We want a small indoor robot for people who write their own software: hobbyists, college labs, the odd trade-show stand. It's a rover, and the owner's netbook rides on it and does the thinking over USB. The usual one is 225 mm wide, 165 deep, 21 to 35 thick and weighs 0.9 kg, but some buyers bring machines up to 240 wide. They'll type on it where it sits, so allow 20 N of hands on the edge nearest them. Expect about 30 a year. This is our premium model: it has to look good from across a room, and people should be able to see the works.

It should carry 13.6 kg on top, turn on the spot with that load on carpet or hard floor, and do at least 0.5 m/s. Keep it within 450 by 450 mm and 350 high with the netbook shut, so it fits a lab shelf, and under 10 kg so one person can lift it. It needs 45 mm clear underneath for cables and door sills. Electrics are 12 V, and I want 1.5 hours at an average of 30 W. It needs a camera that looks at least 75 degrees to each side, 25 down and 50 up. It should also judge distance ahead and notice people. One switch must cut all the drives. Rooms are dry and no hotter than 35 °C.

We're a small metalworking shop. Nothing that needs its own mould or die will ever pay back, and one person builds each robot with hand tools. Owners should be able to reach the wiring with ordinary keys and plug in or bolt on their own bits.

**Design reasoning**

**What the load asks of the wheels**

I budget 7.8 kg for the rover with its netbook. With 13.6 kg on top that makes 21.4 kg, or 52.5 N a wheel if evenly spread. Turning on the spot is the hard case, because it decides both the steering and the motors.

A steering linkage adds joints and can't turn on the spot. Two driven wheels and a castor turn easily, but a small castor stops at a door sill. I choose four driven wheels that steer by running the two sides at different speeds. The price is scrub.

The stance sets how much. With a 190 mm wheelbase and a 304 mm track, each tyre sits 179 mm from the centre. At a friction of 0.8 a wheel needs 0.8 × 52.5 × 95/179 × 0.085 = 1.9 N m. A square stance of 304 by 304 would need 2.5 N m. So the wheels stand close together, with 20 mm between tyres.

**Wheels and gearmotors**

Bought one-fifth-scale buggy wheels, 170 mm across and foam-filled, come assembled and need no mould. A 120 mm wheel would drop everything by 25 mm and leave the walls only 42 mm off the ground.

Each wheel has its own 12 V gearmotor: 70 rpm, 2.4 N m rated, 3.3 N m at a 3.5 A limit. Two larger motors with belts would save two gearboxes but add tensioners in a crowded chassis. Top speed is π × 0.17 × 70/60 = 0.62 m/s. If 70 rpm proves to be the no-load speed, rated load (2.6 A of a 15 A stall) still leaves about 0.52 m/s.

The output shaft is 8 mm off the gearbox centre. I turn the gearbox so that its body sits above the shaft, 1 mm clear of the floor. On the axle's own line it would cut into the floor.

**Keeping the wheel's weight off the gearbox**

The wheel's middle is 61 mm out from the gearbox face. Fixed straight to the motor shaft, it would put 52.5 N × 61 mm plus 36 N of side scrub × 85 mm, about 6 N m, on a gearbox bought for torque.

Instead, a turned aluminium hub runs in two 6802 bearings, 24 mm apart, in a milled housing. The outer one sees about 104 N from weight and 36 × 85/24 = 128 N from scrub, some 230 N against a static rating near 1250 N. Shoulders, a spacer and two snap rings hold the hub both ways. The motor shaft floats in the hub and drives it through a 3 mm key. Four M4 screws clamp the side wall between housing and gearbox, and the motor's 14 mm boss centres the housing.

**A body worth looking at**

The walls are 2 mm half-hard copper, polished. Polished aluminium would be much lighter, but looks decide here. The side walls are folded channels. The front and rear walls have returns that lap them, so the front face carries no screws. The floor is 2 mm aluminium, which is lighter and takes the heat of the motor drivers through two soft pads.

The deck is clear 4 mm acrylic, so the works show. It can't span the chassis alone: 133 N at the middle of the 165 mm between its side supports gives about 21 MPa in a strip 100 mm wide, with 8 mm of sag. Three posts under the centre line pass the load to the floor. Over them I then estimate under 5 MPa and 1 to 2 mm of sag, still to be tested. Halfway to a side it is nearer 133 × 82.5/4 ÷ (100 × 4²/6) = 10 MPa. The floor sees about 133 × 165/4 ÷ (150 × 2²/6) = 55 MPa over 150 mm of its length, against a yield near 190.

**Where the netbook sits**

Flat on the deck, the netbook would take the payload's place, and at 225 mm wide it wouldn't fit between the tyres, which stand 218 mm apart. A hoop of 22 by 3 mm copper bar lifts it, leaving about 136 mm between deck and hoop. The hoop leans 5 degrees, so the tray slopes down toward whoever types from behind.

Hook-and-loop tape and two slotted side clips hold the netbook. The clips slide 20 mm each, enough for machines 265 mm wide. Two thumb screws fix the 5 mm tray to the hoop. Hands pressing 20 N on the rear edge act 95 mm behind the hoop's rear edge. With the netbook's own weight, that pulls about 120 N on the front screw, or 17 MPa in its 3 mm neck, where brass yields above 100. The hoop's top twists at some 20 MPa, also far below yield.

**Eyes**

The tilt servo lies on its side on the deck and turns a copper shelf. The pan servo stands on that shelf and turns the camera. The other order also works, but this one lets the second servo stand on a plain angle. The cost is that the horizon rolls when the camera pans while tilted.

The moving head weighs about 0.16 kg. All of it taken at the camera, 78 mm from the tilt axis, needs 0.12 N m against 0.13 rated and 0.4 at stall.

A sonar beside the camera and an infrared ranger under the floor judge distance ahead. The motion sensor looks out of the rear wall, where the camera can't turn.

**Power and wiring**

Ten NiMH cells of 4.2 Ah hold about 50 Wh. The pack lies between the axles on the right, opposite a bought USB interface board with spare inputs, outputs and ports. The drive board fits ahead of the front motors. Four motors at rated current draw 10.4 A, behind a 12.5 A slow fuse and the main switch.

The head's leads drop through the deck and lie in loops below it, long enough to lift the deck 150 mm while still plugged in. The netbook's USB lead runs down the hoop's left leg and slips through the 5 mm gap between wall and deck.

**Making thirty a year**

Sheet pieces are laser-cut and, where needed, folded, with an inside radius of one thickness throughout. Holes close to a fold are drilled afterwards, so that they stay round. Self-clinching nuts and standoffs give thin sheet real threads and let one person drive most of the chassis screws from one side. Round pieces are turned from bar, and the hub starts as hexagon bar because the wheel wants a 24 mm hexagon.

**Assembly and service**

Opposed motors end 6 mm apart, so each side wall gets its two drives on the bench before it meets the floor. Then come the rear wall, drive board, front wall, interface board, posts and battery. The head is built on the deck, which goes on next, followed by hoop, tray, wheels and netbook.

To reach the wiring, the owner takes off the hoop (four screws) and the deck (sixteen).

**Check against the brief**

- Payload 13.6 kg: bearings and floor carry it by calculation; the bought wheels are to be tested under load. The deck isn't shown to carry it: holes and creep must be worked out at 10 MPa, with more posts or thicker acrylic if needed, and its sag tested.
- Turning laden: not yet certain. At a guessed friction of 0.8 it takes 1.9 N m of 2.4, or about 2.2 at the rear wheels with the load centred 20 mm behind the middle. A carpet that grips at 1.0 takes 2.2/0.8 = 2.75 there, over the rating and allowed only briefly. Both floors are to be tested, and long turns on such carpet need a stronger gearmotor.
- Speed 0.5 m/s: met, 0.62, and about 0.52 in the worse reading.
- Footprint 450 by 450: met. It is 391 wide and 360 long, or about 370 with the head reaching forward.
- Height 350: met, 314.
- Mass under 10 kg: met on paper, to be weighed. The pieces add up to about 8.3 kg, which is 0.5 over the budget and puts some 2% more on each wheel.
- Clearance 45 mm: met unladen, 51 under the ranger and 67 under the walls. How far the tyres sink under load is to be tested.
- 1.5 hours at 30 W: 50/30 = 1.7 h on paper, to be tested.
- Camera: met, 90 degrees each way, 30 down and 60 up.
- Distance and people: sensors fitted, coverage to be tested.
- Netbooks to 240 mm: met, 265.
- Typing load: the screws hold; the tape's grip is to be tested.
- One switch: met, though it is on the rear wall and there is no separate emergency button.
- 35 °C: driver temperature to be tested.
- Ordinary keys: to be tested. The hoop's screws need a long 2.5 mm hex key passed between the tyres, with under 0.5 mm to spare at the lower ones. Otherwise the wheels come off first, which takes a pin spanner, no ordinary key. The screws must move toward the middle of the gap, or the caps need hexagon sockets.
- Owners' own bits: met, with ten spare holes in the deck and, under it, four free USB ports.
- Premium price: not costed.
- Moulds and hand tools: no piece needs its own mould, but the self-clinching parts need a press, which the shop must confirm it has.

Some weak spots stay open. There are no wheel encoders, and the only brake is a shorted motor; whether that will do is for the buyer to say. The head passes the deck by only about 3 mm at full tilt and full left pan, so the tilt must stop nearer the 50 degrees up that the brief asks. A gearmotor can't be drawn inward past its opposite number, so changing one means taking a side wall off.

design.py (build123d, millimetres) builds the pieces and their assembly, and ends with product, the parts list, where each made piece names the folder of its shop programs. Its other words: bodies: what moves as one, the first standing still; joins: how the copies of a body hold; joints: a tree, each at 0 in the pose drawn; rolls: how it runs on the floor; cables: drawn only; order: each copy with the way it comes from, and how far; show: about six seconds of the product at work; along: threaded on before the wire is fixed; carries: the load of its use; yearly: how many are made in a year; spec: the ratings, loads, sizes and flows of such a product; drives: what moves each axis; tools: tool points with their payload. Part 1 of 3:

FILE: design.py
"""Netbook rover: a four-wheel skid-steer base in polished copper, with a tilt and pan camera head and a netbook on a hoop."""

import math

from build123d import *


# Forward is -y, the robot's left is +x.
SIDES = (-1, 1)
LOW = (Align.CENTER, Align.CENTER, Align.MIN)
HIGH = (Align.CENTER, Align.CENTER, Align.MAX)
CLEAR = {2: 2.4, 2.5: 2.9, 3: 3.4, 4: 4.5}  # clearance holes by thread
CLINCH_HOLE, BIG_CLINCH_HOLE = 4.2, 5.4  # M3 self-clinching nuts and standoffs; M4 nuts and thick-walled M3 standoffs
THIN = 1.5  # light brackets; every bend has an inside radius of one thickness
SHEET = 2  # walls, floor and loaded brackets; the copper is half hard

# Running gear: bought one-fifth-scale beadlock wheels
WHEELBASE, TRACK = 190, 304
TYRE_D, TYRE_W, TYRE_WALL = 170, 86, 2.4
AXLE_Z = TYRE_D / 2
CROWN_R, SHOULDER_R = 100, 10
TREAD_COUNT, TREAD_W, TREAD_DEPTH = 30, 1.8, 1.2
TREAD_LINE = [(6, -5), (17.8, 5), (41, -2)]  # one zigzag groove: across, round
SIPES, SIPE_W, SIPE_DEPTH = (-27, -15, 0, 15, 27), 1.1, 0.8
SIDEWALL_RIB_R, SIDEWALL_RIB = 66.5, (1.6, 1)
BEAD_T, RING_LIP, RING_PLAY = 2, 2.5, 0.25
OUTER_RING = dict(face=43.5, outside=62, bead=57, bore=50, screws=53.5, head=38, seat=33.5)
INNER_RING = dict(face=42.5, outside=68, bead=65, bore=58.5, screws=62, head=40.5, seat=36)
RING_SCREWS, RING_SCREW_L, RING_SCREW_D, RING_HOLE, RING_HEAD_D = 10, 9.5, 2.2, 2.7, 4.7
RING_POCKET, RING_POCKET_R, RING_NOTCH_W = (3, 7.5), 55, 1.5
RIM_WALL, BARREL_Z = 2.5, (-26, 24)
SPOKES, SPOKE_TIP_W, SPOKE_T, WINDOW_APEX, WINDOW_R = 5, 11, 4.5, 25, 6
DISH_Z = (19, 28)  # face of the star at the middle and at the barrel
HEX_AF, HEX_PLAY, HEX_L, HEX_Z = 24, 0.5, 10, 9  # 24 mm hexagon of one-fifth-scale wheels
CAP_D, CAP_H, CAP_EDGE, CAP_Z, CAP_RECESS_D = 22, 7, 0.8, 14, 29
CAP_THREAD, CAP_STUD_L, CAP_RELIEF, CAP_RELIEF_D, CAP_PIN_D, CAP_PIN_PITCH = 8, 14, 3, 6.2, 2.5, 14
RIM_TURN = {(-1, -1): 210, (-1, 1): 90, (1, -1): 90, (1, 1): 30}  # each rim on its hexagon

# Chassis
CHASSIS_W, CHASSIS_L, WALL_Z, WALL_H = 190, 314, 67, 51
WALL_TOP = WALL_Z + WALL_H
WEB_X = CHASSIS_W / 2 - SHEET  # outer face of a side wall
SIDE_L, FLANGE_W, RETURN_L = 305, 18, 24
FLANGE_HOLE_X = 82.5
CORNER_Y, CORNER_Z = 141, (WALL_Z + 12, WALL_TOP - 12)
FLOOR_W, FLOOR_L, FLOOR_Z = 177, 309, WALL_Z + SHEET
FLOOR_TOP = FLOOR_Z + SHEET
FLOOR_SCREWS = [(s * FLANGE_HOLE_X, y) for s in SIDES for y in (-130, -67, 67, 130)]
SPACER_D, SPACER_H, SPACER_BORE, DECK_T, DECK_HOLE = 6, 5, 3.2, 4, 3.5
DECK_Z = WALL_TOP + SPACER_H
DECK_TOP = DECK_Z + DECK_T
DECK_END_Y, DECK_STEP_Y, DECK_STEP = 146, -4, 4
DECK_SIDE_Y = [e * y for e in SIDES for y in (40, 108, DECK_END_Y)]
DECK_STANDOFFS = [(s * FLANGE_HOLE_X, y) for s in SIDES for y in DECK_SIDE_Y]
DECK_POSTS = [(s * 30, e * DECK_END_Y) for s in SIDES for e in SIDES]
MIDDLE_POSTS = [(0, y) for y in (-12, 20, 68)]  # they pass the payload on to the floor, which keeps the acrylic under 5 MPa
POST_L, POST_THREAD_L = DECK_Z - FLOOR_TOP, 12
ATTACHMENT_HOLES = [(s * x, y) for s in SIDES for x, y in ((28, -110), (20, -23), (28, 23), (60, 51), (60, 125))]

# Drive: 42 mm gearmotor face, six M4 on a 35 mm circle, 14 mm boss 8 off centre; z is outward from the gearbox face
# Turning on the spot with the payload takes 1.9 N m a wheel at a friction of 0.8, and 2.4 at 1.0.
GEARBOX_D, GEARBOX_L, CAN_D, CAN_L, TAG_L, TAG_Y = 42, 26, 37, 57, 5, 14
SHAFT_OFFSET, MOTOR_PCD, MOTOR_THREAD_L, BOSS_D, BOSS_L = 8, 35, 7, 14, 6
SHAFT_D, SHAFT_L = 8, 24
KEY_W, KEY_L, KEY_Z, KEY_TOP, KEYWAY_TOP = 3, 12, 16, 5.2, 5.4  # DIN 6885 key 3 x 3
GEARBOX_HOLES = [(-SHAFT_OFFSET + MOTOR_PCD / 2 * math.cos(math.radians(a)), MOTOR_PCD / 2 * math.sin(math.radians(a))) for a in (90, 150, 210, 270, 330, 30)]
MOTOR_SCREWS = GEARBOX_HOLES[:4]
MOTOR_X = WEB_X - SHEET
WHEEL_OUT = TRACK / 2 - MOTOR_X
# Two bearings carry each hub and hold it both ways; the motor's shaft floats in the hub and only turns it.
BEARING_BORE, BEARING_D, BEARING_W, BEARING_Z = 15, 24, 5, (11, 35)  # 6802
HOUSING_SEAT, HUB_SEAT = BEARING_D - 0.01, BEARING_BORE + 0.01  # M7 and k5
SEAT_END = BEARING_Z[1] + BEARING_W
BEARING_SPACER_BORE, BEARING_SPACER_L = BEARING_BORE + 0.1, BEARING_Z[1] - BEARING_Z[0] - BEARING_W
HUB_GROOVE_D, HUB_RING_T, HOUSING_GROOVE_D, HOUSING_RING_T, SNAP_RING_W, SNAP_RING_GAP, GROOVE_PLAY = 14.4, 1.2, 24.6, 1, 1.75, 3, 0.1  # snap rings SW 15 and SB 24
HOUSING_L, HOUSING_D, HOUSING_FLANGE, HOUSING_BORE, HOUSING_LOBE_R = 41, 30, 5, 22, 5
HUB_START, HUB_D, HUB_SPIGOT_D, HUB_BORE_L = 8, 17.5, 12, 19
HUB_BORE, HOUSING_PILOT, HOUSING_EDGE = SHAFT_D + 0.05, BOSS_D + 0.03, 0.4  # reamed for a slip fit on the bought motor
HUB_HEX_Z = WHEEL_OUT + HEX_Z
HUB_END = WHEEL_OUT + CAP_Z - 0.5
HUB_THREAD_L, CHIP_HOLE_D, CHIP_HOLE_Z = 16, 4, 24

# Hoop and tray, in the leaning frame whose origin is the middle of the hoop's top
LEAN, HOOP_Y, HOOP_Z = 5, 24, 266
HOOP_W, HOOP_T, HOOP_SPLAY, HOOP_KNEE, HOOP_H = 22, 3, 9.5, 136, 188
HOOP_BOLTS = (160, 180)  # below the top
TRAY_W, TRAY_FRONT, TRAY_BACK, TRAY_T, PAD_T = 226, -13, 37, 5, 3
THUMB_Y, THUMB_D, THUMB_HEAD, THUMB_NECK_D, THUMB_NECK, THUMB_STUD = 6, 10, 3, 7, 5, 8
THUMB_EDGE, THUMB_RELIEF, THUMB_RELIEF_D = 0.4, 2, 3
CLIP_Y, CLIP_W, CLIP_H, CLIP_PAD_T, CLIP_SCREW_X = 2, 10, 29, 3, (99, 108)
CLIP_SLIDE = 20  # each clip slides out so far, for netbooks up to 265 wide
WRAP_FROM, WRAP_L, WRAP_T = 22, 105, 0.8
NETBOOK_W, NETBOOK_FRONT, NETBOOK_BACK, NETBOOK_H = 225, -59, 106, (37, 20.5)
NETBOOK_HINGE, SEAM = (-48, 25), 0.6
VGA_AT, VGA, CARD_AT, CARD, POWER_AT, SOCKET_DEPTH = (-21, 14.5), (15, 9), (75, 8), (25, 2.4), (80, 16), 5
ADAPTER_AT, HOST_AT = (18, 11.5), (62, 11)  # USB ports in the netbook's sides
USB_A, USB_B, USB_DEPTH = (12, 4.5), (8, 7.3), 9  # USB type A and type B shells
USB_LEAD_D, SENSOR_LEAD_D = 3.5, 1.8
PLUG_GRIP = 0.06

# Head. Standard servo: 40 x 20 case, ears at 48 x 10, 6 mm spline of 24 teeth
SERVO_L, SERVO_W, SERVO_H, SERVO_BOSS_H, SERVO_SHAFT = 40, 20, 33, 35, 10
EAR_Z, EAR_T, EAR_SPAN, EAR_PITCH = 26, 2.5, 54, (10, 48)
CASE_SEAMS, CASE_SEAM_W, CASE_BORE, CASE_THREAD_END, CASE_SCREW_L = (4, 23), 0.4, 2.2, 30, 30
TOP_SHELL_Z = CASE_SEAMS[1] + CASE_SEAM_W
CASE_SCREWS = [(s * 7, -SERVO_SHAFT + e * 17) for s in SIDES for e in SIDES]
SPLINE_D, SPLINE_TEETH, SPLINE_TOP, HORN_THREAD_L = 6, 24, 38, 8
HORN_D, HORN_T, HORN_FACE, HORN_HOLE_R, HORN_HOLES = 22, 2, 40, 8.5, 8
HORN_SCREWS = [(HORN_HOLE_R * math.cos(a), HORN_HOLE_R * math.sin(a)) for a in (2 * math.pi * (k + 1) / HORN_HOLES for k in range(HORN_HOLES))]
TILT_X, TILT_Y, TILT_Z = 14, -65, DECK_TOP + SHEET + SERVO_W / 2
TILT_POSE, PAN_POSE = 12, -4
BRACKET_L, BRACKET_W, BRACKET_BOLT = 26, 59, (16, 25)
SHELF_H, SHELF_FRONT, SHELF_BACK, SHELF_EDGE, SHELF_SKIRT, SHELF_HOLE = 12, -31, 12, -11, 3.2, 2.2
PAN_AHEAD = 20
BALL_D, BALL_AT, BAR_D, BAR_END = 42, (-19, -21, 14), 31, 49
BEZEL_D, LENS_D, BEZEL_AT = 31, 18, 14
LUG_X, LUG_Z, LUG_W, LUG_R = 18, 7, 9, 4.5  # the hinge lug of the webcam's clip
CARRIER_Z, CARRIER_R, CARRIER_W, CARRIER_ARM_Y, HORN_HUB_D = -HORN_T - SHEET, 12, 10, -30, 9
TAIL_W, TAIL_Y, TIE_Y, TIE_PITCH = 14, -11, -16, 7
SONAR_AT, SONAR_BOARD, SONAR_D, SONAR_L, SONAR_HOLES = (46, -47.5, 10), (22, 20), 15.5, 12, [(-8.5, 7.5), (8.5, -7.5)]
SONAR_TAB_W, SONAR_LEAD_AT = 24, (5, 3)
TIE_X = SONAR_AT[0] + (SONAR_TAB_W - TAIL_W) / 2
LOOM_D, LOOM_BORE, LOOM_PITCH, LOOM_AT, LOOM_MOUTH, LOOM_R = 10.5, 7.5, 2.6, (70, -82), 22, 22
LOOM_KNEE, LOOM_RISE, LOOM_TAIL = 38, 7, 4.5
GROMMET_LIP, TIE_W, TIE_T, TIE_HEAD = 1.2, 2.5, 1, (4, 4.5, 3.5)
LOOM_HOLE, LEAD_HOLE, LEAD_BORE, TILT_LEAD_AT = 16, 9, 5.5, (51, -36)  # the holes pass a USB plug and a servo plug

# Electrics
BOARD_T, BOARD_STANDOFF = 1.6, 8
BOARD_Z = FLOOR_Z + BOARD_STANDOFF
DRIVE_BOARD, DRIVE_BOARD_R, DRIVE_Y, DRIVE_HOLES = (146, 38), 2, -134, [*[(s * 68, e * 14) for s in SIDES for e in SIDES], (-6, -5)]
GAP_PAD, GAP_PAD_X = (20, 30, 7), 53  # under each bridge, drawn at its free thickness
POST_HOLE, DRIVE_POST_HOLES = 7.5, [(x, y - DRIVE_Y) for x, y in DECK_POSTS if y < 0]
IO_BOARD, IO_X, IO_HOLES = (120, 82), 45.5, [(s * 56, y) for s in SIDES for y in (-37, 20)]  # it lies lengthwise, its ports toward the middle
HUB_PORT_X, HOST_PORT_X = (-51, -34, 34), 51
DRIVE_SCREWS, IO_SCREWS = [(x, DRIVE_Y + y) for x, y in DRIVE_HOLES], [(IO_X - y, x) for x, y in IO_HOLES]
ACCESS_HOLE, ACCESS_Y = 7, [y for x, y in IO_SCREWS if x > WEB_X - FLANGE_W]
CELL_D, PACK_H, PACK_X, PACK_ROWS, PACK_SLEEVE_W = 23, 44, -48, 5, 41
STRAP_W, STRAP_FOOT, STRAP_SCREW_Y, CUSHION_L, CUSHION_Y, CUSHION_T, CUSHION_SQUEEZE = 16, 15, 68.5, 24, 43, 4, 1.3
STRAP_Y, STRAP_TOP = PACK_ROWS * CELL_D / 2 + SHEET / 2, PACK_H + CUSHION_T - CUSHION_SQUEEZE + SHEET / 2  # its middle line
STOP_D, STOP_H, PACK_WEB = 6, 10, 110
PACK_SOCKET, PACK_PLUG, PACK_PIN_PITCH, PACK_PIN_L = (CELL_D + 2.5, 0, 20), (5.2, 10.2, 9), 5, 6  # XT30
PANEL_Z = WALL_Z + WALL_H / 2
SWITCH_X, SWITCH_CUT, FUSE_X, CHARGE_FUSE_X, FUSE_D, JACK_X, JACK_D = -70, (13, 19.2), -50, -12, 12, 10, 8
PIR_X, PIR_D, PIR_HOLE_Z = 68, 10, 11
RANGER_Y, RANGER_DROP, RANGER_PITCH, RANGER_BRACKET_W, RANGER_FOOT_X, RANGER_FOOT = -88, 11, 37, 46, 12, 20
RANGER_LEAD_AT = (42, -64)
PLUGS = {"battery": (-19, -13.5), "left": (66, 0), "right": (-66, 0), "tilt": (18, -13.5), "pan": (7.5, -13.5), "hub": (20, -4.5)}
MOTOR_PLUG_PITCH, SERVO_PLUG_PITCH = 3.96, 2.54


def at(origin, z=(0, 0, 1), x=None):
    """The place whose z axis points along z."""
    return Plane(origin=origin, z_dir=z, x_dir=x).location


# Frames. On an axle z points outward from the gearbox face and x points down.
AXLES = {(s, e): at((s * MOTOR_X, e * WHEELBASE / 2, AXLE_Z), (s, 0, 0), (0, 0, -1)) for s in SIDES for e in SIDES}
WHEELS = {k: axle * Pos(0, 0, WHEEL_OUT) * Rot(0, 0, RIM_TURN[k]) for k, axle in AXLES.items()}
TRAY = Pos(0, HOOP_Y, HOOP_Z) * Rot(-LEAN, 0, 0)
NETBOOK = TRAY * Pos(0, 0, TRAY_T + PAD_T)
TILT = Pos(0, TILT_Y, TILT_Z) * Rot(-TILT_POSE, 0, 0)
TILT_SERVO = at((TILT_X + HORN_FACE, TILT_Y, TILT_Z), (-1, 0, 0), (0, 0, 1))
TILT_HORN = TILT * at((TILT_X, 0, 0), (-1, 0, 0), (0, -1, 0))
PAN_SERVO = TILT * Pos(0, -PAN_AHEAD, SHELF_H) * Rot(0, 0, 180)
PAN = TILT * Pos(0, -PAN_AHEAD, SHELF_H + HORN_FACE) * Rot(0, 0, PAN_POSE)
LENS = PAN * at(BALL_AT, (0, -1, 0), (1, 0, 0))
SONAR = PAN * at(SONAR_AT, (0, -1, 0), (1, 0, 0))
BRACKET = Pos(TILT_X + HORN_FACE - EAR_Z, TILT_Y - SERVO_SHAFT, DECK_TOP)
RANGER = at((0, RANGER_Y, FLOOR_Z - RANGER_DROP), (0, -1, 0), (1, 0, 0))
HOOP_HOLES = [(HOOP_Y - d * math.sin(math.radians(LEAN)), HOOP_Z - d * math.cos(math.radians(LEAN))) for d in HOOP_BOLTS]
HOOP_FOOT_X = WEB_X + HOOP_T / 2
HOOP_TOP_X = HOOP_FOOT_X - (HOOP_KNEE - HOOP_T / 2) * math.tan(math.radians(HOOP_SPLAY))
LEFT_LEG = TRAY * Pos(HOOP_TOP_X, 0, -HOOP_T / 2) * Rot(0, -HOOP_SPLAY, 0)


def panel(x, z=PANEL_Z):
    """A place on the outside of the rear wall."""
    return at((x, CHASSIS_L / 2, z), (0, 1, 0), (-1, 0, 0))


def strip(points, t, plane=Plane.XZ):
    """Section of a bent strip t thick whose middle line has its corners at points."""
    line = [Vector(p) for p in points]
    ways = [(b - a).normalized() for a, b in zip(line, line[1:])]
    turns = list(zip(ways[:1] + ways, ways + ways[-1:]))
    mitres = [Vector(0, 0, 1).cross(a + b) * (t / 2 / (1 + a.dot(b))) for a, b in turns]
    with BuildSketch(plane) as section:
        Polygon(*[p - m for p, m in zip(line, mitres)], *[p + m for p, m in zip(line, mitres)][::-1], align=None)
        for p, m, (a, b) in list(zip(line, mitres, turns))[1:-1]:
            inward = m * math.copysign(1, a.cross(b).Z)
            fillet(section.vertices().sort_by_distance(p + inward)[0], t)
            fillet(section.vertices().sort_by_distance(p - inward)[0], 2 * t)
    return section.sketch


# ---- Wheels: z points outward from the middle of the tyre

def casing(inset):
    """Half section of the tyre's outside, drawn in by inset and filled to the outer ring's bore."""
    half = TYRE_W / 2 - inset
    with BuildSketch(Plane.XZ) as section:
        with Locations((TYRE_D / 2 - CROWN_R, 0)):
            Circle(CROWN_R - inset)
        with Locations((OUTER_RING["bore"], 0)):
            Rectangle(TYRE_D, 2 * half, align=(Align.MIN, Align.CENTER), mode=Mode.INTERSECT)
        fillet(section.vertices().filter_by(lambda v: v.X > OUTER_RING["outside"] and abs(v.Y) > half - 1), SHOULDER_R - inset)
    return section.sketch


def crown(z):
    """The tread's radius at z."""
    return TYRE_D / 2 - CROWN_R + math.sqrt(CROWN_R**2 - z**2)


def tread_groove():
    """One zigzag groove, of even depth over crown and shoulder."""
    with BuildPart() as groove:
        with BuildSketch(Plane.YZ.offset(OUTER_RING["outside"])):
            Polygon(*[(y - TREAD_W * 0.6, -z) for z, y in TREAD_LINE], *[(y + TREAD_W * 0.6, -z) for z, y in TREAD_LINE[::-1]], align=None)
        extrude(amount=TYRE_D / 4, dir=(1, 0, 0))
        revolve(Rot(0, 0, 180) * casing(TREAD_DEPTH), Axis.Z, mode=Mode.SUBTRACT)
    return groove.part


def make_tyre():
    halves = [tread_groove().rotate(Axis.X, flip, transform=True) for flip in (0, 180)]
    with BuildPart() as tyre:
        revolve(casing(0), Axis.Z)
        revolve(casing(TYRE_WALL), Axis.Z, mode=Mode.SUBTRACT)
        for way, ring in ((1, OUTER_RING), (-1, INNER_RING)):
            lip, bead, edge = ring["face"] - RING_LIP, ring["bead"] + RING_PLAY, ring["outside"] + RING_PLAY
            with BuildSketch(Plane.XZ):  # the bead
                Polygon(*[(r, way * z) for r, z in ((bead, lip - BEAD_T), (edge + 1.5, lip - BEAD_T), (edge + 3, lip + 1), (bead, lip + 1))][::way], align=None)
            revolve(axis=Axis.Z)
            with BuildSketch(Plane.XZ):  # room for the ring; the bead is drawn as clamped
                Polygon(*[(r, way * z) for r, z in ((0, 1), (bead, 1), (bead, lip), (edge, lip), (edge + 1, TYRE_W / 2 + 1), (0, TYRE_W / 2 + 1))][::way], align=None)
            revolve(axis=Axis.Z, mode=Mode.SUBTRACT)
        with BuildSketch(Plane.XZ):  # rib round the outer sidewall
            with Locations((SIDEWALL_RIB_R, TYRE_W / 2)):
                RectangleRounded(*SIDEWALL_RIB, 0.4)
        revolve(axis=Axis.Z)
        with BuildSketch(Plane.XZ):  # fine lengthwise cuts
            with Locations(*[(crown(z), z) for z in SIPES]):
                Polygon((-SIPE_DEPTH, -SIPE_W / 6), (SIPE_DEPTH, -SIPE_W * 5 / 6), (SIPE_DEPTH, SIPE_W * 5 / 6), (-SIPE_DEPTH, SIPE_W / 6), align=None)
        revolve(axis=Axis.Z, mode=Mode.SUBTRACT)
        add([half.rotate(Axis.Z, (k + 0.5) * 360 / TREAD_COUNT, transform=True) for half in halves for k in range(TREAD_COUNT)], mode=Mode.SUBTRACT)
    return tyre.part


def make_tyre_foam():
    low, high = BARREL_Z
    with BuildPart() as foam:
        revolve(casing(TYRE_WALL), Axis.Z)
        with BuildSketch(Plane.XZ):
            Polygon((INNER_RING["bore"] + RIM_WALL, low), (TYRE_D / 2, low - 10), (TYRE_D / 2, high + 13), (OUTER_RING["bore"] + RIM_WALL, high), align=None)
        revolve(axis=Axis.Z, mode=Mode.INTERSECT)
    return foam.part


def make_rim():
    o, i, (low, high) = OUTER_RING, INNER_RING, BARREL_Z
    o_bead, i_bead = o["face"] - RING_LIP - BEAD_T, -(i["face"] - RING_LIP - BEAD_T)
    tip = math.pi / SPOKES - math.asin(SPOKE_TIP_W / 2 / o["bore"])
    boss_r, boss_z = HEX_AF / 2 + 5.5, HEX_Z - HEX_L
    with BuildPart() as rim:
        with BuildSketch(Plane.XZ):  # dished star round the hub boss
            Polygon((0, boss_z), (boss_r, boss_z), (boss_r, DISH_Z[0] - SPOKE_T), (o["bore"] + 1, DISH_Z[1] - SPOKE_T), (o["bore"] + 1, DISH_Z[1]), (CAP_RECESS_D / 2 + 1, DISH_Z[0]), (0, DISH_Z[0]), align=None)
        revolve(axis=Axis.Z)
        with BuildSketch(Plane.XY.offset(boss_z)) as windows:
            with PolarLocations(0, SPOKES, start_angle=180 / SPOKES):
                Polygon((WINDOW_APEX, 0), (o["bore"] * math.cos(tip), -o["bore"] * math.sin(tip)), (o["bead"], -o["bore"] * math.sin(tip) - 3), (o["bead"], o["bore"] * math.sin(tip) + 3), (o["bore"] * math.cos(tip), o["bore"] * math.sin(tip)), align=None)
            fillet(windows.vertices().filter_by(lambda v: math.hypot(v.X, v.Y) < WINDOW_APEX + 1), WINDOW_R)
        extrude(amount=TYRE_W, mode=Mode.SUBTRACT)
        for k in range(SPOKES):  # a rib behind each spoke
            with BuildSketch(Plane.XZ.rotated((0, 0, k * 360 / SPOKES))):
                Polygon((boss_r - 1, boss_z + 2), (o["bore"] + 2.5, high - 8), (o["bore"] + 1, DISH_Z[1] - 2), (boss_r - 1, DISH_Z[0] - 2), align=None)
            extrude(amount=RIM_WALL * 0.6, both=True)
        with BuildSketch(Plane.XZ):  # barrel with both bead seats
            Polygon((o["bore"], o["seat"]), (o["bore"], high), (i["bore"], low), (i["bore"], -i["seat"]), (i["bead"] + RING_PLAY, -i["seat"]), (i["bead"] + RING_PLAY, i_bead), (i["outside"] + 1, i_bead), (i["outside"] + 1, i_bead + RIM_WALL),
                    (i["bead"], low - 2), (i["bore"] + RIM_WALL, low), (o["bore"] + RIM_WALL, high), (o["bead"], high + 2), (o["outside"], o_bead - RIM_WALL), (o["outside"], o_bead), (o["bead"] + RING_PLAY, o_bead), (o["bead"] + RING_PLAY, o["seat"]), align=None)
        revolve(axis=Axis.Z)
        with BuildSketch(Plane.XY.offset(HEX_Z)):
            RegularPolygon((HEX_AF + HEX_PLAY) / 2, 6, major_radius=False, rotation=30)
        extrude(amount=-HEX_L, mode=Mode.SUBTRACT)
        with Locations((0, 0, DISH_Z[0])):
            CounterBoreHole((HUB_SPIGOT_D + HEX_PLAY) / 2, CAP_RECESS_D / 2, DISH_Z[0] - CAP_Z)
        chamfer(rim.edges().filter_by(GeomType.LINE).filter_by(lambda e: abs(e.center().Z - boss_z) < 0.01), 0.8)
        for plane, ring in ((Plane.XY, o), (Plane.XY.rotated((180, 0, 0)), i)):
            with BuildSketch(plane.offset(ring["seat"])):
                with PolarLocations(ring["screws"], RING_SCREWS):
                    Circle(RING_SCREW_D / 2)
            extrude(amount=ring["head"] - ring["seat"] - RING_SCREW_L - 1, mode=Mode.SUBTRACT)
    return rim.part


def bead_ring(ring, face):
    """A bead ring whose outer side runs through the points of face."""
    lip = ring["face"] - RING_LIP
    with BuildPart() as part:
        with BuildSketch(Plane.XZ) as section:
            Polygon((ring["bore"], ring["seat"]), (ring["bead"] - 0.5, ring["seat"]), (ring["bead"], ring["seat"] + 0.5), (ring["bead"], lip), (ring["outside"], lip), (ring["outside"], ring["face"]), *face, align=None)
            fillet(section.vertices().group_by(Axis.Y)[-1], 1)
        revolve(axis=Axis.Z)
        with Locations((0, 0, ring["face"])):
            with PolarLocations(ring["screws"], RING_SCREWS):
                CounterBoreHole(RING_HOLE / 2, RING_HEAD_D / 2, ring["face"] - ring["head"])
    return part.part


def make_outer_ring():
    o = OUTER_RING
    dished = bead_ring(o, [(o["outside"] - 3, o["face"]), (o["outside"] - 4, o["face"] - 1.5), (o["bore"] + 1.5, o["head"] + 1), (o["bore"], o["head"] - 1)])
    with BuildPart() as ring:
        add(dished)
        with BuildSketch(Plane.XY.offset(o["head"] + 1)):  # two pockets between each pair of screws
            for third in (1, 2):
                with PolarLocations(RING_POCKET_R, RING_SCREWS, third * 120 / RING_SCREWS):
                    RectangleRounded(*RING_POCKET, 0.8)
        extrude(amount=o["face"] - o["head"], mode=Mode.SUBTRACT)
        with BuildSketch(Plane.XY.offset(o["head"] - 2)):  # a notch runs inward from each screw
            with PolarLocations(o["bore"], RING_SCREWS):
                Rectangle(2 * (o["screws"] - o["bore"]) - RING_HEAD_D + 1, RING_NOTCH_W)
        extrude(amount=o["face"] - o["head"], mode=Mode.SUBTRACT)
    return ring.part


def make_inner_ring():
    return bead_ring(INNER_RING, [(INNER_RING["bore"], INNER_RING["face"])])


def make_wheel_cap():
    with BuildPart() as cap:
        Cylinder(CAP_D / 2, CAP_H, align=LOW)
        chamfer(cap.edges().sort_by(Axis.Z)[-1], CAP_EDGE)
        Cylinder(CAP_RELIEF_D / 2, CAP_RELIEF, align=HIGH)
        with Locations((0, 0, -CAP_RELIEF)):
            Cylinder(CAP_THREAD / 2, CAP_STUD_L - CAP_RELIEF, align=HIGH)
        chamfer(cap.edges().sort_by(Axis.Z)[0], 1)
        with Locations(*[(s * CAP_PIN_PITCH / 2, 0, CAP_H) for s in SIDES]):  # for a pin spanner
            Hole(CAP_PIN_D / 2, CAP_H)
    return cap.part


# ---- Drive: z points outward, x down

def make_hub():
    with BuildPart() as hub:
        with BuildSketch(Plane.XY.offset(HUB_HEX_Z)):
            RegularPolygon(HEX_AF / 2, 6, major_radius=False)
        extrude(amount=-HEX_L)
        with BuildSketch(Plane.XZ):  # lead-in on the hexagon's corners
            Polygon((HEX_AF / 2, HUB_HEX_Z), (HEX_AF / 2 + 3, HUB_HEX_Z - 3), (HEX_AF / 2 + 3, HUB_HEX_Z), align=None)
        revolve(axis=Axis.Z, mode=Mode.SUBTRACT)
        with BuildSketch(Plane.XZ):
            Polygon((0, HUB_START), (HUB_SEAT / 2 - 0.5, HUB_START), (HUB_SEAT / 2, HUB_START + 0.5), (HUB_SEAT / 2, SEAT_END), (HUB_D / 2, SEAT_END),
                    (HUB_D / 2, HUB_HEX_Z - 1), (HUB_SPIGOT_D / 2, HUB_HEX_Z - 1), (HUB_SPIGOT_D / 2, HUB_END - 0.5), (HUB_SPIGOT_D / 2 - 0.5, HUB_END), (0, HUB_END), align=None)
        revolve(axis=Axis.Z)
        with Locations(at((0, 0, HUB_START), (0, 0, -1))):
            CounterSinkHole(HUB_BORE / 2, SHAFT_D / 2 + 0.4, HUB_BORE_L, 90)
        with Locations((0, 0, HUB_END)):
            Hole(CAP_THREAD / 2, HUB_THREAD_L)
        with BuildSketch(Plane.XY.offset(BEARING_Z[0])):  # groove for the snap ring
            Circle(HUB_D / 2)
            Circle(HUB_GROOVE_D / 2, mode=Mode.SUBTRACT)
        extrude(amount=-HUB_RING_T - GROOVE_PLAY, mode=Mode.SUBTRACT)
        with BuildSketch(Plane.YZ):  # the broach runs out into this hole
            with Locations((0, CHIP_HOLE_Z)):
                Circle(CHIP_HOLE_D / 2)
        extrude(amount=HUB_D, mode=Mode.SUBTRACT)
        with BuildSketch(Plane.XY.offset(HUB_START)):  # keyway
            Rectangle(KEYWAY_TOP, KEY_W, align=(Align.MIN, Align.CENTER))
        extrude(amount=CHIP_HOLE_Z - HUB_START, mode=Mode.SUBTRACT)
    return hub.part


def make_bearing_spacer():
    with BuildPart() as spacer:
        Cylinder(HUB_D / 2, BEARING_SPACER_L, align=LOW)
        Hole(BEARING_SPACER_BORE / 2)
    return spacer.part


def snap_ring(bore, t):
    with BuildPart() as ring:
        with BuildSketch():
            Circle(bore / 2 + SNAP_RING_W)
            Circle(bore / 2, mode=Mode.SUBTRACT)
            Rectangle(bore, SNAP_RING_GAP, align=(Align.MAX, Align.CENTER), mode=Mode.SUBTRACT)
        extrude(amount=t)
    return ring.part


def make_hub_snap_ring():
    return snap_ring(HUB_GROOVE_D, HUB_RING_T)


def make_housing_snap_ring():
    return snap_ring(HOUSING_GROOVE_D - 2 * SNAP_RING_W, HOUSING_RING_T)


def housing_outline():
    """The bearing housing's flange: a lobe round each screw, joined by tangents."""
    lobes = [(x, y, HOUSING_LOBE_R) for x, y in MOTOR_SCREWS] + [(0, 0, HOUSING_D / 2 + 1)]
    touches = []
    for (xa, ya, ra), (xb, yb, rb) in zip(lobes, lobes[1:] + lobes[:1]):
        a = math.atan2(yb - ya, xb - xa) - math.acos((ra - rb) / math.hypot(xb - xa, yb - ya))
        touches += [(xa + ra * math.cos(a), ya + ra * math.sin(a)), (xb + rb * math.cos(a), yb + rb * math.sin(a))]
    with BuildSketch() as outline:
        with BuildLine():
            for k, (x, y, r) in enumerate(lobes):
                Line(touches[2 * k], touches[2 * k + 1])
                RadiusArc(touches[2 * k - 1], touches[2 * k], -r)
        make_face()
    return outline.sketch


def make_bearing_housing():
    with BuildPart() as housing:
        extrude(housing_outline(), HOUSING_FLANGE, dir=(0, 0, 1))
        Cylinder(HOUSING_D / 2, HOUSING_L, align=LOW)
        with Locations((0, 0, HOUSING_L)):
            CounterBoreHole(HOUSING_BORE / 2, HOUSING_SEAT / 2, SHEET + HOUSING_L - BEARING_Z[0], HOUSING_L - HOUSING_FLANGE)
        Hole(HOUSING_PILOT / 2)  # pilots on the gearbox's boss
        rings = housing.edges().filter_by(GeomType.CIRCLE)
        chamfer([rings.group_by(Axis.Z)[-1].sort_by(SortBy.RADIUS)[0], rings.filter_by(lambda e: abs(e.radius - BOSS_D / 2) < 0.1).sort_by(Axis.Z)[0]], HOUSING_EDGE)
        with Locations(*MOTOR_SCREWS):
            Hole(CLEAR[4] / 2, HOUSING_L)
        with Locations((0, 0, SEAT_END - SHEET)):  # groove for the snap ring
            Cylinder(HOUSING_GROOVE_D / 2, HOUSING_RING_T + GROOVE_PLAY, align=LOW, mode=Mode.SUBTRACT)
    return housing.part


def make_gearmotor():
    with BuildPart() as motor:
        with Locations((-SHAFT_OFFSET, 0)):
            Cylinder(GEARBOX_D / 2, GEARBOX_L, align=HIGH)
            Cylinder(CAN_D / 2, GEARBOX_L + CAN_L, align=HIGH)
            fillet(motor.edges().sort_by(Axis.Z)[0], 2)
            Cylinder(5, GEARBOX_L + CAN_L + 3, align=HIGH)
            with Locations(*[(0, s * TAG_Y) for s in SIDES]):
                Box(3, 0.8, GEARBOX_L + CAN_L + TAG_L, align=HIGH)
        Cylinder(BOSS_D / 2, BOSS_L, align=LOW)
        with Locations((0, 0, BOSS_L)):
            Hole(SHAFT_D / 2 + 0.02, 2 * BOSS_L + 4)
        with Locations(*GEARBOX_HOLES):
            Cylinder(4 / 2, MOTOR_THREAD_L, align=HIGH, mode=Mode.SUBTRACT)
    return motor.part


def make_motor_shaft():
    with BuildPart() as shaft:
        with Locations((0, 0, SHAFT_L)):
            Cylinder(SHAFT_D / 2, SHAFT_L + BOSS_L + 4, align=HIGH)
        chamfer(shaft.edges().sort_by(Axis.Z)[-1], 0.4)
        with BuildSketch(Plane.YZ):  # its key
            with Locations((0, KEY_Z)):
                SlotOverall(KEY_L, KEY_W - 0.03, rotation=90)
        extrude(amount=KEY_TOP)
    return shaft.part


def make_bearing_outer():
    with BuildPart() as ring:
        Cylinder(BEARING_D / 2, BEARING_W, align=LOW)
        chamfer(ring.edges().filter_by(GeomType.CIRCLE), 0.3)
        Hole(BEARING_BORE / 2 + 1.5)
    return ring.part


def make_bearing_inner():
    with BuildPart() as ring:
        Cylinder(BEARING_BORE / 2 + 1.45, BEARING_W, align=LOW)
        Hole(BEARING_BORE / 2)
    return ring.part


# ---- Chassis

def make_side_wall():
    """The left wall's outer face is x = 0 and its lower edge z = 0; turned round, it is the right wall."""
    m = SHEET / 2
    with BuildPart() as wall:
        extrude(strip([(-FLANGE_W, m), (-m, m), (-m, WALL_H - m), (-FLANGE_W, WALL_H - m)], SHEET), SIDE_L / 2, both=True)
        with BuildSketch(Plane.YZ):
            for e in SIDES:
                with Locations((e * WHEELBASE / 2, AXLE_Z - WALL_Z)):
                    Circle(BOSS_D / 2 + 0.15)
                    with Locations(*[(y, -x) for x, y in MOTOR_SCREWS]):
                        Circle(CLEAR[4] / 2)
                with Locations(*[(e * CORNER_Y, z - WALL_Z) for z in CORNER_Z]):
                    Circle(CLINCH_HOLE / 2)
                with Locations(*[(e * y, z - WALL_Z) for y, z in HOOP_HOLES]):
                    Circle(BIG_CLINCH_HOLE / 2)
        extrude(amount=-SHEET, mode=Mode.SUBTRACT)
        with Locations(*[(FLANGE_HOLE_X - WEB_X, y, WALL_H) for y in DECK_SIDE_Y]):
            Hole(BIG_CLINCH_HOLE / 2, SHEET)
        with Locations(*[(FLANGE_HOLE_X - WEB_X, y, WALL_H) for y in ACCESS_Y]):  # over the interface board's screws
            Hole(ACCESS_HOLE / 2, SHEET)
        with Locations(*[(x - WEB_X, y, SHEET) for x, y in FLOOR_SCREWS if x > 0]):
            Hole(CLEAR[3] / 2, SHEET)
    return wall.part


def make_front_wall():
    """The outer face is y = 0; the returns lap the side walls."""
    x, m = CHASSIS_W / 2 - SHEET / 2, SHEET / 2
    with BuildPart() as wall:
        extrude(strip([(-x, RETURN_L), (-x, m), (x, m), (x, RETURN_L)], SHEET, Plane.XY), WALL_H, dir=(0, 0, 1))
        fillet(wall.edges().filter_by(Axis.X).group_by(Axis.Y)[-1], 2)
        with BuildSketch(Plane.YZ):
            with Locations(*[(CHASSIS_L / 2 - CORNER_Y, z - WALL_Z) for z in CORNER_Z]):
                Circle(CLEAR[3] / 2)
        extrude(amount=CHASSIS_W, both=True, mode=Mode.SUBTRACT)
    return wall.part


def make_rear_wall():
    blank = make_front_wall()
    with BuildPart() as wall:
        add(blank)
        with BuildSketch(Plane((0, 0, PANEL_Z - WALL_Z), (1, 0, 0), (0, -1, 0))):
            with Locations((-SWITCH_X, 0)):
                Rectangle(*SWITCH_CUT)
            for x, d in ((FUSE_X, FUSE_D), (CHARGE_FUSE_X, FUSE_D), (JACK_X, JACK_D), (PIR_X, PIR_D)):
                with Locations((-x, 0)):
                    Circle(d / 2 + 0.15)
            with Locations(*[(-PIR_X, e * PIR_HOLE_Z) for e in SIDES]):
                Circle(CLEAR[3] / 2)
        extrude(amount=-SHEET, mode=Mode.SUBTRACT)
    return wall.part


STRAP_SCREWS = [(PACK_X, e * STRAP_SCREW_Y) for e in SIDES]
RANGER_SCREWS = [(s * RANGER_FOOT_X, RANGER_Y + RANGER_FOOT - 7) for s in SIDES]
FLOOR_NUTS = FLOOR_SCREWS + RANGER_SCREWS
PACK_STOPS = [(PACK_X + s * ((PACK_SLEEVE_W + STOP_D) / 2 + 0.3), e * 1.5 * CELL_D) for s in SIDES for e in SIDES]  # in the grooves between the cells


def make_floor():
    with BuildPart() as floor:
        with BuildSketch():
            RectangleRounded(FLOOR_W, FLOOR_L, 2)
        extrude(amount=SHEET)
        with Locations(*FLOOR_NUTS, *STRAP_SCREWS, *DRIVE_SCREWS, *IO_SCREWS):
            Hole(CLINCH_HOLE / 2)
        with Locations(*DECK_POSTS, *MIDDLE_POSTS, *PACK_STOPS):
            Hole(CLEAR[3] / 2)
        with Locations(RANGER_LEAD_AT):
            Hole(LEAD_HOLE / 2)
    return floor.part


BRACKET_BOLTS = [(BRACKET.position.X + BRACKET_BOLT[0], BRACKET.position.Y + e * BRACKET_BOLT[1]) for e in SIDES]


def make_deck():
    with BuildPart() as deck:
        with BuildSketch() as outline:
            Rectangle(CHASSIS_W, CHASSIS_L)
            with Locations(*[(s * CHASSIS_W / 2, DECK_STEP_Y) for s in SIDES]):  # narrower from the hoop's legs back
                Rectangle(2 * DECK_STEP, CHASSIS_L, align=(Align.CENTER, Align.MIN), mode=Mode.SUBTRACT)
            fillet(outline.vertices(), 1.5)
        extrude(amount=DECK_T)
        with Locations(*DECK_STANDOFFS, *DECK_POSTS, *BRACKET_BOLTS, *ATTACHMENT_HOLES):
            Hole(DECK_HOLE / 2)
        with Locations(LOOM_AT):
            Hole(LOOM_HOLE / 2)
        with Locations(TILT_LEAD_AT):
            Hole(LEAD_HOLE / 2)
    return deck.part


def make_spacer():
    with BuildPart() as spacer:
        Cylinder(SPACER_D / 2, SPACER_H, align=LOW)
        Hole(SPACER_BORE / 2)
    return spacer.part


def make_deck_post():
    with BuildPart() as post:
        Cylinder(SPACER_D / 2, POST_L, align=LOW)
        chamfer(post.edges().filter_by(GeomType.CIRCLE), 0.3)
        with Locations(Pos(0, 0, POST_L), Rot(180, 0, 0)):
            Hole(3 / 2, POST_THREAD_L)
    return post.part


def make_battery_strap():
    y, top, m = STRAP_Y, STRAP_TOP, SHEET / 2
    with BuildPart() as strap:
        extrude(strip([(-y - STRAP_FOOT, m), (-y, m), (-y, top), (y, top), (y, m), (y + STRAP_FOOT, m)], SHEET, Plane.YZ), STRAP_W / 2, both=True)
        with Locations(*[(0, e * STRAP_SCREW_Y) for e in SIDES]):
            Hole(CLEAR[3] / 2)
    return strap.part


def make_strap_cushion():
    with BuildPart() as cushion:
        with BuildSketch():
            RectangleRounded(STRAP_W, CUSHION_L, 1)
        extrude(amount=CUSHION_T)
    return cushion.part


def make_ranger_bracket():
    m = SHEET / 2
    with BuildPart() as bracket:
        extrude(strip([(RANGER_FOOT, -m), (m, -m), (m, -RANGER_DROP - 5)], SHEET, Plane.YZ), RANGER_BRACKET_W / 2, both=True)
        fillet(bracket.edges().filter_by(Axis.Y).group_by(Axis.Z)[0], 2)
        with Locations(*[(x, y - RANGER_Y) for x, y in RANGER_SCREWS]):
            Hole(CLEAR[3] / 2, SHEET)
        with Locations(*[at((s * RANGER_PITCH / 2, 0, -RANGER_DROP), (0, -1, 0)) for s in SIDES]):
            Hole(CLEAR[3] / 2, SHEET)
    return bracket.part


def make_drive_board():
    with BuildPart() as board:
        with BuildSketch():
            RectangleRounded(*DRIVE_BOARD, DRIVE_BOARD_R)
        extrude(amount=BOARD_T)
        with Locations(*DRIVE_HOLES):
            Hole(3.2 / 2)
        with Locations(*DRIVE_POST_HOLES):
            Hole(POST_HOLE / 2)
    return board.part


# ---- Hoop and tray

def make_hoop():
    half = [(HOOP_TOP_X, -HOOP_T / 2), (HOOP_FOOT_X, -HOOP_KNEE), (HOOP_FOOT_X, -HOOP_H)]
    with BuildPart() as hoop:
        extrude(strip([(-x, z) for x, z in half[::-1]] + half, HOOP_T), HOOP_W / 2, both=True)
        with Locations(*[(0, e * THUMB_Y) for e in SIDES]):
            Hole(CLEAR[4] / 2, HOOP_T)
        with Locations(*[at((0, 0, -d), (1, 0, 0)) for d in HOOP_BOLTS]):
            Hole(CLEAR[4] / 2, CHASSIS_W)
    return hoop.part


def make_tray():
    with BuildPart() as tray:
        with BuildSketch():
            with Locations((0, (TRAY_FRONT + TRAY_BACK) / 2)):
                RectangleRounded(TRAY_W, TRAY_BACK - TRAY_FRONT, 2)
        extrude(amount=TRAY_T)
        with Locations(*[(0, e * THUMB_Y) for e in SIDES]):
            Hole(4 / 2)
        with Locations(*[(s * x, CLIP_Y) for s in SIDES for x in CLIP_SCREW_X]):
            Hole(3 / 2)
    return tray.part


def make_tray_tape():
    with BuildPart() as tape:
        with BuildSketch():
            with Locations((0, (TRAY_FRONT + TRAY_BACK) / 2)):
                RectangleRounded(TRAY_W, TRAY_BACK - TRAY_FRONT, 2)
        extrude(amount=PAD_T)
    return tape.part


def make_netbook_clip():
    x, m, slot = TRAY_W / 2 + THIN + THIN / 2, THIN / 2, (CLIP_SCREW_X[0] - CLIP_SLIDE, CLIP_SCREW_X[1])
    with BuildPart() as clip:
        extrude(strip([(slot[0] - 4.5, -m), (x, -m), (x, CLIP_H)], THIN), CLIP_W / 2, both=True)
        fillet(clip.edges().filter_by(Axis.X).group_by(Axis.Z)[-1], 3)
        with BuildSketch():
            with Locations((sum(slot) / 2, 0)):
                SlotCenterToCenter(slot[1] - slot[0], CLEAR[3])
        extrude(amount=-THIN, mode=Mode.SUBTRACT)
    return clip.part


def make_clip_pad():
    with BuildPart() as pad:
        with BuildSketch():
            RectangleRounded(12, CLIP_W, 1)
        extrude(amount=CLIP_PAD_T)
    return pad.part


def make_thumb_screw():
    with BuildPart() as screw:
        with Locations((0, 0, THUMB_NECK)):
            Cylinder(THUMB_D / 2, THUMB_HEAD, align=LOW)
        chamfer(screw.edges().sort_by(Axis.Z)[-1], THUMB_EDGE)
        Cylinder(THUMB_NECK_D / 2, THUMB_NECK, align=LOW)
        Cylinder(THUMB_RELIEF_D / 2, THUMB_RELIEF, align=HIGH)
        with Locations((0, 0, -THUMB_RELIEF)):
            Cylinder(4 / 2, THUMB_STUD - THUMB_RELIEF, align=HIGH)
        chamfer(screw.edges().sort_by(Axis.Z)[0], 0.5)
    return screw.part


def make_leg_wrap():
    """Cloth tape round the left leg and the USB lead on its outer face."""
    x, y, lead = HOOP_T / 2, HOOP_W / 2, HOOP_T / 2 + USB_LEAD_D + 0.5
    with BuildPart() as wrap:
        with BuildSketch(Plane.XY.offset(-WRAP_FROM)):
            inside = Polygon((-x, -y), (x, -y), (lead, -USB_LEAD_D), (lead, USB_LEAD_D), (x, y), (-x, y), align=None)
            offset(amount=WRAP_T)
            add(inside, mode=Mode.SUBTRACT)
        extrude(amount=-WRAP_L)
    return wrap.part


# ---- Netbook and its plugs

def netbook_port(side, y, z):
    """A place on the netbook's side, with x along it."""
    return at((side * NETBOOK_W / 2, y, z), (side, 0, 0), (0, side, 0)) * Rot(0, 0, -side * 4)


def make_netbook():
    (front_h, back_h), (hinge_y, hinge_z), half = NETBOOK_H, NETBOOK_HINGE, NETBOOK_W / 2
    sockets = [netbook_port(-1, *VGA_AT) * netbook_socket(VGA), netbook_port(-1, *CARD_AT) * netbook_socket(CARD)]
    slope = math.degrees(math.atan2(front_h - back_h, NETBOOK_BACK - NETBOOK_FRONT))
    with BuildPart() as book:
        with BuildSketch(Plane.YZ) as side:
            Polygon((NETBOOK_FRONT, front_h), (NETBOOK_FRONT, 10.5), (0, 4.5), (NETBOOK_BACK, 2.5), (NETBOOK_BACK, back_h), align=None)
            fillet(side.vertices().group_by(Axis.X)[0], 11)
            fillet(side.vertices().group_by(Axis.X)[-1], 5)
            fillet(side.vertices().sort_by_distance((0, 4.5))[0], 200)
        extrude(amount=half, both=True)
        fillet(book.faces().filter_by(Axis.X).edges(), 2.5)
        with BuildSketch(Plane.YZ):  # battery under the hinge
            with Locations((hinge_y + 14, 9)):
                RectangleRounded(40, 18, 8)
        extrude(amount=half - 19, both=True)
        with BuildSketch():  # belly
            with Locations((0, (NETBOOK_BACK - 30) / 2)):
                RectangleRounded(NETBOOK_W - 24, NETBOOK_BACK + 14, 6)
        extrude(amount=8, taper=-30)
        with Locations(*[(s * (half - 20), NETBOOK_BACK - 18, 0) for s in SIDES]):  # feet
            Cylinder(5, 2, align=HIGH)
        with BuildSketch(Plane(Pos(0, NETBOOK_BACK, back_h - 7.5) * Rot(-slope, 0, 0))):  # seam under the lid
            Rectangle(NETBOOK_W + 2, 284)
            Rectangle(NETBOOK_W - 2, 284, mode=Mode.SUBTRACT)
            Rectangle(NETBOOK_W, 2)
        extrude(amount=SEAM, mode=Mode.SUBTRACT)
        for x in (s * x for s in SIDES for x in (half - 15, half - 29)):  # seams beside the hinges
            with BuildSketch(Plane.YZ.offset(x)):
                with Locations(NETBOOK_HINGE):
                    Rectangle(26, 26)
                    Circle(10, mode=Mode.SUBTRACT)
            extrude(amount=SEAM / 2, both=True, mode=Mode.SUBTRACT)
        with Locations(*[(s * (half - 22), NETBOOK_FRONT, hinge_z + dz) for s in SIDES for dz in (-3, 6)]):  # seams across the hinges
            Box(14, 5, SEAM, mode=Mode.SUBTRACT)
        for s in SIDES:
            with BuildSketch(Plane(netbook_port(s, hinge_y, hinge_z))):  # hinge caps
                Circle(7.5)
                Circle(7.5 - SEAM, mode=Mode.SUBTRACT)
            extrude(amount=-SEAM, mode=Mode.SUBTRACT)
        for place, size, depth in ((netbook_port(-1, *VGA_AT), VGA, SOCKET_DEPTH), (netbook_port(-1, *CARD_AT), CARD, SOCKET_DEPTH), (netbook_port(-1, -36, 17), (3, 7), 3), (netbook_port(-1, *ADAPTER_AT), USB_A, USB_DEPTH), (netbook_port(1, *HOST_AT), USB_A, USB_DEPTH)):
            with Locations(place):
                Box(*size, 2 * depth, mode=Mode.SUBTRACT)
        with Locations(at((POWER_AT[0], NETBOOK_FRONT, POWER_AT[1]), (0, -1, 0))):
            CounterBoreHole(2.5, 5, 3, 8)
            with Locations((0, 0, -8)):
                Box(8, 8, 3, align=HIGH, mode=Mode.SUBTRACT)
        add(sockets, mode=Mode.SUBTRACT)
        with Locations(*[at((s * (half - 8), hinge_y - 4, 8), (0, 0, -1)) for s in SIDES]):  # case screw wells
            Hole(2, 6)
    return book.part


def netbook_socket(size):
    """A socket just under the netbook's skin; its wider back lies behind the case."""
    with BuildPart() as socket:
        with Locations((0, 0, -SOCKET_DEPTH)):
            Box(*size, SOCKET_DEPTH - 0.3, align=LOW)
            Box(size[0] + 3, size[1], 2, align=HIGH)
    return socket.part


def make_vga_socket():
    body = netbook_socket(VGA)
    with BuildPart() as socket:
        add(body)
        with GridLocations(2.3, 2, 5, 3):
            Hole(0.5, 3)
    return socket.part


def make_card_slot():
    return netbook_socket(CARD)


def make_power_inlet():
    with BuildPart() as inlet:
        with Locations((0, 0, -8)):
            Cylinder(2.5, 5, align=LOW)
            Box(8, 8, 3, align=HIGH)
        Hole(1.5, 7)
    return inlet.part


def make_usb_adapter():
    """A swivel adapter with a wireless stick that hangs from it."""
    hanging = Plane((0, 0, 17.5), (1, 0.1, 0), (0.1, -1, 0))
    with BuildPart() as adapter:
        Box(USB_A[0], USB_A[1] + PLUG_GRIP, USB_DEPTH, align=HIGH)
        with BuildSketch():
            RectangleRounded(16, 9, 2.5)
        extrude(amount=15)
        with Locations(at((0, 0, 17.5), (1, 0, 0))):  # knuckle
            Cylinder(5, 15)
        with BuildSketch(hanging):
            RectangleRounded(13, 7.5, 2)
        extrude(amount=14)
        with BuildSketch(hanging.offset(14)):
            RectangleRounded(19, 11, 3.5)
        extrude(amount=33)
        fillet(adapter.faces().sort_by(Axis.Y)[0].edges(), 1)
    return adapter.part


def usb_plug(shell, grip):
    with BuildPart() as plug:
        with BuildSketch():
            RectangleRounded(*grip[:2], 2)
        extrude(amount=grip[2])
        chamfer(plug.faces().sort_by(Axis.Z)[-1].edges(), 1)
        Box(shell[0], shell[1] + PLUG_GRIP, USB_DEPTH, align=HIGH)
    return plug.part


def make_usb_a_plug():
    return usb_plug(USB_A, (15, 7.5, 14))


def make_usb_b_plug():
    return usb_plug(USB_B, (11, 10.5, 14))


# ---- Head

def make_servo():
    """The output is on z, the bottom at z = 0, and the long end toward -y."""
    with BuildPart() as servo:
        with BuildSketch():
            with Locations((0, -SERVO_SHAFT)):
                RectangleRounded(SERVO_W, SERVO_L, 1.5)
        extrude(amount=SERVO_H)
        fillet(servo.faces().sort_by(Axis.Z)[-1].edges(), 1)
        for z in CASE_SEAMS:  # seams of the three-part case
            with BuildSketch(Plane.XY.offset(z)):
                with Locations((0, -SERVO_SHAFT)):
                    Rectangle(SERVO_W + 1, SERVO_L + 1)
                    RectangleRounded(SERVO_W - 0.6, SERVO_L - 0.6, 1.2, mode=Mode.SUBTRACT)
            extrude(amount=CASE_SEAM_W, mode=Mode.SUBTRACT)
        with BuildSketch(Plane.XY.offset(EAR_Z)):
            with Locations((0, -SERVO_SHAFT)):
                RectangleRounded(SERVO_W - 2, EAR_SPAN, 1.5)
                with GridLocations(*EAR_PITCH, 2, 2):
                    Circle(CLEAR[3] / 2, mode=Mode.SUBTRACT)
        extrude(amount=EAR_T)
        with BuildSketch(Plane.XY.offset(SERVO_H)):  # gear cover
            Circle(8.5)
            with Locations((0, -9)):
                Circle(5)
        extrude(amount=SERVO_BOSS_H - SERVO_H)
        with Locations(at((0, SERVO_L / 2 - SERVO_SHAFT, 7), (0, 1, 0), (1, 0, 0))):  # lead's grommet
            Box(6, 3.5, 3)
        with Locations((0, 0, SERVO_BOSS_H)):
            Hole(SPLINE_D / 2 + 0.03, 7)
        with Locations(*CASE_SCREWS):  # the case screws pass two shells and bite in the top one
            Cylinder(CASE_BORE / 2, TOP_SHELL_Z, align=LOW, mode=Mode.SUBTRACT)
            Cylinder(2 / 2, CASE_THREAD_END, align=LOW, mode=Mode.SUBTRACT)
    return servo.part


def spline(z):
    """Section of the servo's serrated output at height z."""
    with BuildSketch(Plane.XY.offset(z)) as section:
        Polygon(*[Vector(SPLINE_D / 2 - 0.3 * (k % 2), 0).rotate(Axis.Z, k * 180 / SPLINE_TEETH) for k in range(2 * SPLINE_TEETH)], align=None)
    return section.sketch

def make_servo_output():
    """z = 0 is the horn's face."""
    root, top = SERVO_BOSS_H - HORN_FACE, SPLINE_TOP - HORN_FACE
    with BuildPart() as output:
        extrude(spline(root), top - root)
        with Locations((0, 0, root)):
            Cylinder(SPLINE_D / 2, 7, align=HIGH)
        with Locations((0, 0, top)):
            Hole(2.5 / 2, HORN_THREAD_L)
    return output.part


def make_servo_horn():
    root, top = SERVO_BOSS_H - HORN_FACE + 0.4, SPLINE_TOP - HORN_FACE
    with BuildPart() as horn:
        Cylinder(HORN_D / 2, HORN_T, align=HIGH)
        Cylinder(HORN_HUB_D / 2, -root, align=HIGH)
        extrude(spline(root), top - root, mode=Mode.SUBTRACT)
        CounterBoreHole(CLEAR[2.5] / 2, 2.8, 0.5, -root)
        with Locations(*HORN_SCREWS):
            Hole(2.1 / 2)
    return horn.part


def make_tilt_bracket():
    """Lies under the tilt servo; its two tabs take the servo's ears at x = 0."""
    m, top = SHEET / 2, SHEET + SERVO_W
    with BuildPart() as bracket:
        extrude(strip([(BRACKET_L, m), (m, m), (m, top)], SHEET), BRACKET_W / 2, both=True)
        Box(5 * SHEET, SERVO_L + 0.6, top, align=LOW, mode=Mode.SUBTRACT)
        fillet(bracket.edges().filter_by(Axis.X).group_by(Axis.Z)[-1] + bracket.edges().filter_by(Axis.Z).group_by(Axis.X)[-1], 2)
        with BuildSketch(Plane.YZ):
            with Locations((0, SHEET + SERVO_W / 2)):
                with GridLocations(*EAR_PITCH[::-1], 2, 2):
                    Circle(CLEAR[3] / 2)
        extrude(amount=SHEET, mode=Mode.SUBTRACT)
        with Locations(*[(BRACKET_BOLT[0], e * BRACKET_BOLT[1]) for e in SIDES]):
            Hole(CLEAR[3] / 2)
    return bracket.part


SHELF_SCREWS = [(s * HORN_SCREWS[0][0], HORN_SCREWS[0][1]) for s in SIDES]
SHELF_HOLES = [(-x, -PAN_AHEAD - y) for x, y in CASE_SCREWS]


def make_shelf():
    """The tilt axis is x; the skirt lies on the upper half of the horn."""
    m = SHEET / 2
    with BuildPart() as shelf:
        extrude(strip([(SHELF_EDGE, SHELF_H - m), (TILT_X - m, SHELF_H - m), (TILT_X - m, SHELF_SKIRT)], SHEET, Plane.XZ.offset(-SHELF_BACK)), SHELF_BACK - SHELF_FRONT, dir=(0, -1, 0))
        with BuildSketch(Plane.YZ.offset(TILT_X)):
            with Locations(*SHELF_SCREWS):
                Circle(SHELF_HOLE / 2)
        extrude(amount=-SHEET, mode=Mode.SUBTRACT)
        fillet(shelf.edges().filter_by(Axis.Z).group_by(Axis.X)[0], 1.5)
        chamfer(shelf.edges().filter_by(Axis.X).group_by(Axis.Z)[0].sort_by(Axis.Y)[0], 3)
        with Locations(*[(x, y, SHELF_H) for x, y in SHELF_HOLES]):
            Hole(SHELF_HOLE / 2, SHEET)
    return shelf.part


def make_camera_carrier():
    """Lies under the pan horn, whose face is z = 0. One tab takes the webcam's lug; an arm under its bar leads to the sonar's tab."""
    (x, y, z), m, arm_front = Vector(SONAR_AT) + Vector(0, SPACER_H), SHEET / 2, CARRIER_ARM_Y - CARRIER_W / 2
    with BuildPart() as carrier:
        extrude(strip([(arm_front, CARRIER_Z + m), (y + m, CARRIER_Z + m), (y + m, z + SONAR_BOARD[1] / 2 + 1)], SHEET, Plane.YZ.offset(x)), SONAR_TAB_W / 2, both=True)
        fillet(carrier.edges().filter_by(Axis.Y).group_by(Axis.Z)[-1], 2)
        with BuildSketch(Plane.XY.offset(CARRIER_Z)) as plate:
            Circle(CARRIER_R)
            Rectangle(CARRIER_W, -arm_front, align=(Align.MIN, Align.MAX))
            with Locations((0, arm_front)):
                Rectangle(x + SONAR_TAB_W / 2, CARRIER_W, align=(Align.MIN, Align.MIN))
            with Locations((TIE_X, arm_front)):
                Rectangle(TAIL_W, TAIL_Y - arm_front, align=(Align.CENTER, Align.MIN))
            fillet(plate.vertices().filter_by(lambda v: math.hypot(v.X, v.Y) > CARRIER_R + 1 and (v.X < 1 or v.Y > arm_front + 1)), 2)
        extrude(amount=SHEET)
        extrude(strip([(0, CARRIER_Z + m), (LUG_X + m, CARRIER_Z + m), (LUG_X + m, LUG_Z + CARRIER_W / 2)], SHEET), CARRIER_W / 2, both=True)
        fillet(carrier.edges().filter_by(Axis.X).filter_by(lambda e: abs(e.center().Z - LUG_Z - CARRIER_W / 2) < 0.01), 3)
        Hole(HORN_HUB_D / 2 + 0.15)
        with Locations(*HORN_SCREWS[::2]):
            Hole(2 / 2)
        with Locations(*[(TIE_X + s * TIE_PITCH / 2, TIE_Y) for s in SIDES]):
            Hole(CLEAR[3] / 2)
        with Locations(at((LUG_X + SHEET, 0, LUG_Z), (1, 0, 0))):
            Hole(CLEAR[3] / 2, SHEET)
        with Locations(*[at((x + u, y, z + v), (0, -1, 0)) for u, v in SONAR_HOLES]):
            Hole(CLEAR[2.5] / 2, SHEET)
        with Locations(at((x + SONAR_LEAD_AT[0], y, z + SONAR_LEAD_AT[1]), (0, -1, 0))):  # for the sonar's lead
            Hole(LEAD_HOLE / 2, SHEET)
    return carrier.part


def make_webcam():
    """The camera with its clip unpinned, in the carrier's frame."""
    x, y, z = BALL_AT
    with BuildPart() as camera:
        with BuildSketch(Plane.YZ.offset(x + BAR_D / 3)):
            with Locations((y, z)):
                Circle(BAR_D / 2)
        extrude(amount=BAR_END - x - BAR_D / 3)
        fillet(camera.edges().sort_by(Axis.X)[-1], 6)
        with Locations(at((BAR_END - 11, y, z), (1, 0, 0))):  # seam of the end cap
            Cylinder(BAR_D / 2 + 1, SEAM, mode=Mode.SUBTRACT)
            Cylinder(BAR_D / 2 - 0.4, SEAM)
        with Locations(*[at((x + 31 + 2.5 * k, y, z), (0, -1, -0.35 - 0.18 * row)) * Pos(0, 0, BAR_D / 2) for k in range(5) for row in range(2)]):  # microphone holes
            Hole(0.5, 1.5)
        with Locations(at((x, y - BEZEL_AT, z), (0, -1, 0))):
            Cylinder(BEZEL_D / 2, BALL_D / 4, align=LOW, mode=Mode.SUBTRACT)
        with BuildSketch(Plane(BALL_AT, (0, 0, -1), (1, 0, 0))):  # the ball, flat under the bezel and at the back
            Circle(BALL_D / 2)
            with Locations((0, -BEZEL_AT)):
                Rectangle(BALL_D, BEZEL_AT + BALL_D / 2 - 0.2, align=(Align.MIN, Align.MIN), mode=Mode.INTERSECT)
        revolve(axis=Axis(BALL_AT, (0, 1, 0)))
        with Locations(at((x + BALL_D / 2, y, z), (0, -1, -0.3)) * Pos(0, 0, BAR_D / 2)):  # its lamp
            Hole(0.8, 1)
        with BuildSketch(Plane.YZ.offset(LUG_X)):  # hinge lug; a screw takes the place of the clip's pin
            SlotCenterPoint((y / 2, (z + LUG_Z) / 2), (0, LUG_Z), 2 * LUG_R)
            with Locations((0, LUG_Z)):
                Circle(3.2 / 2, mode=Mode.SUBTRACT)
        extrude(amount=-LUG_W)
    return camera.part
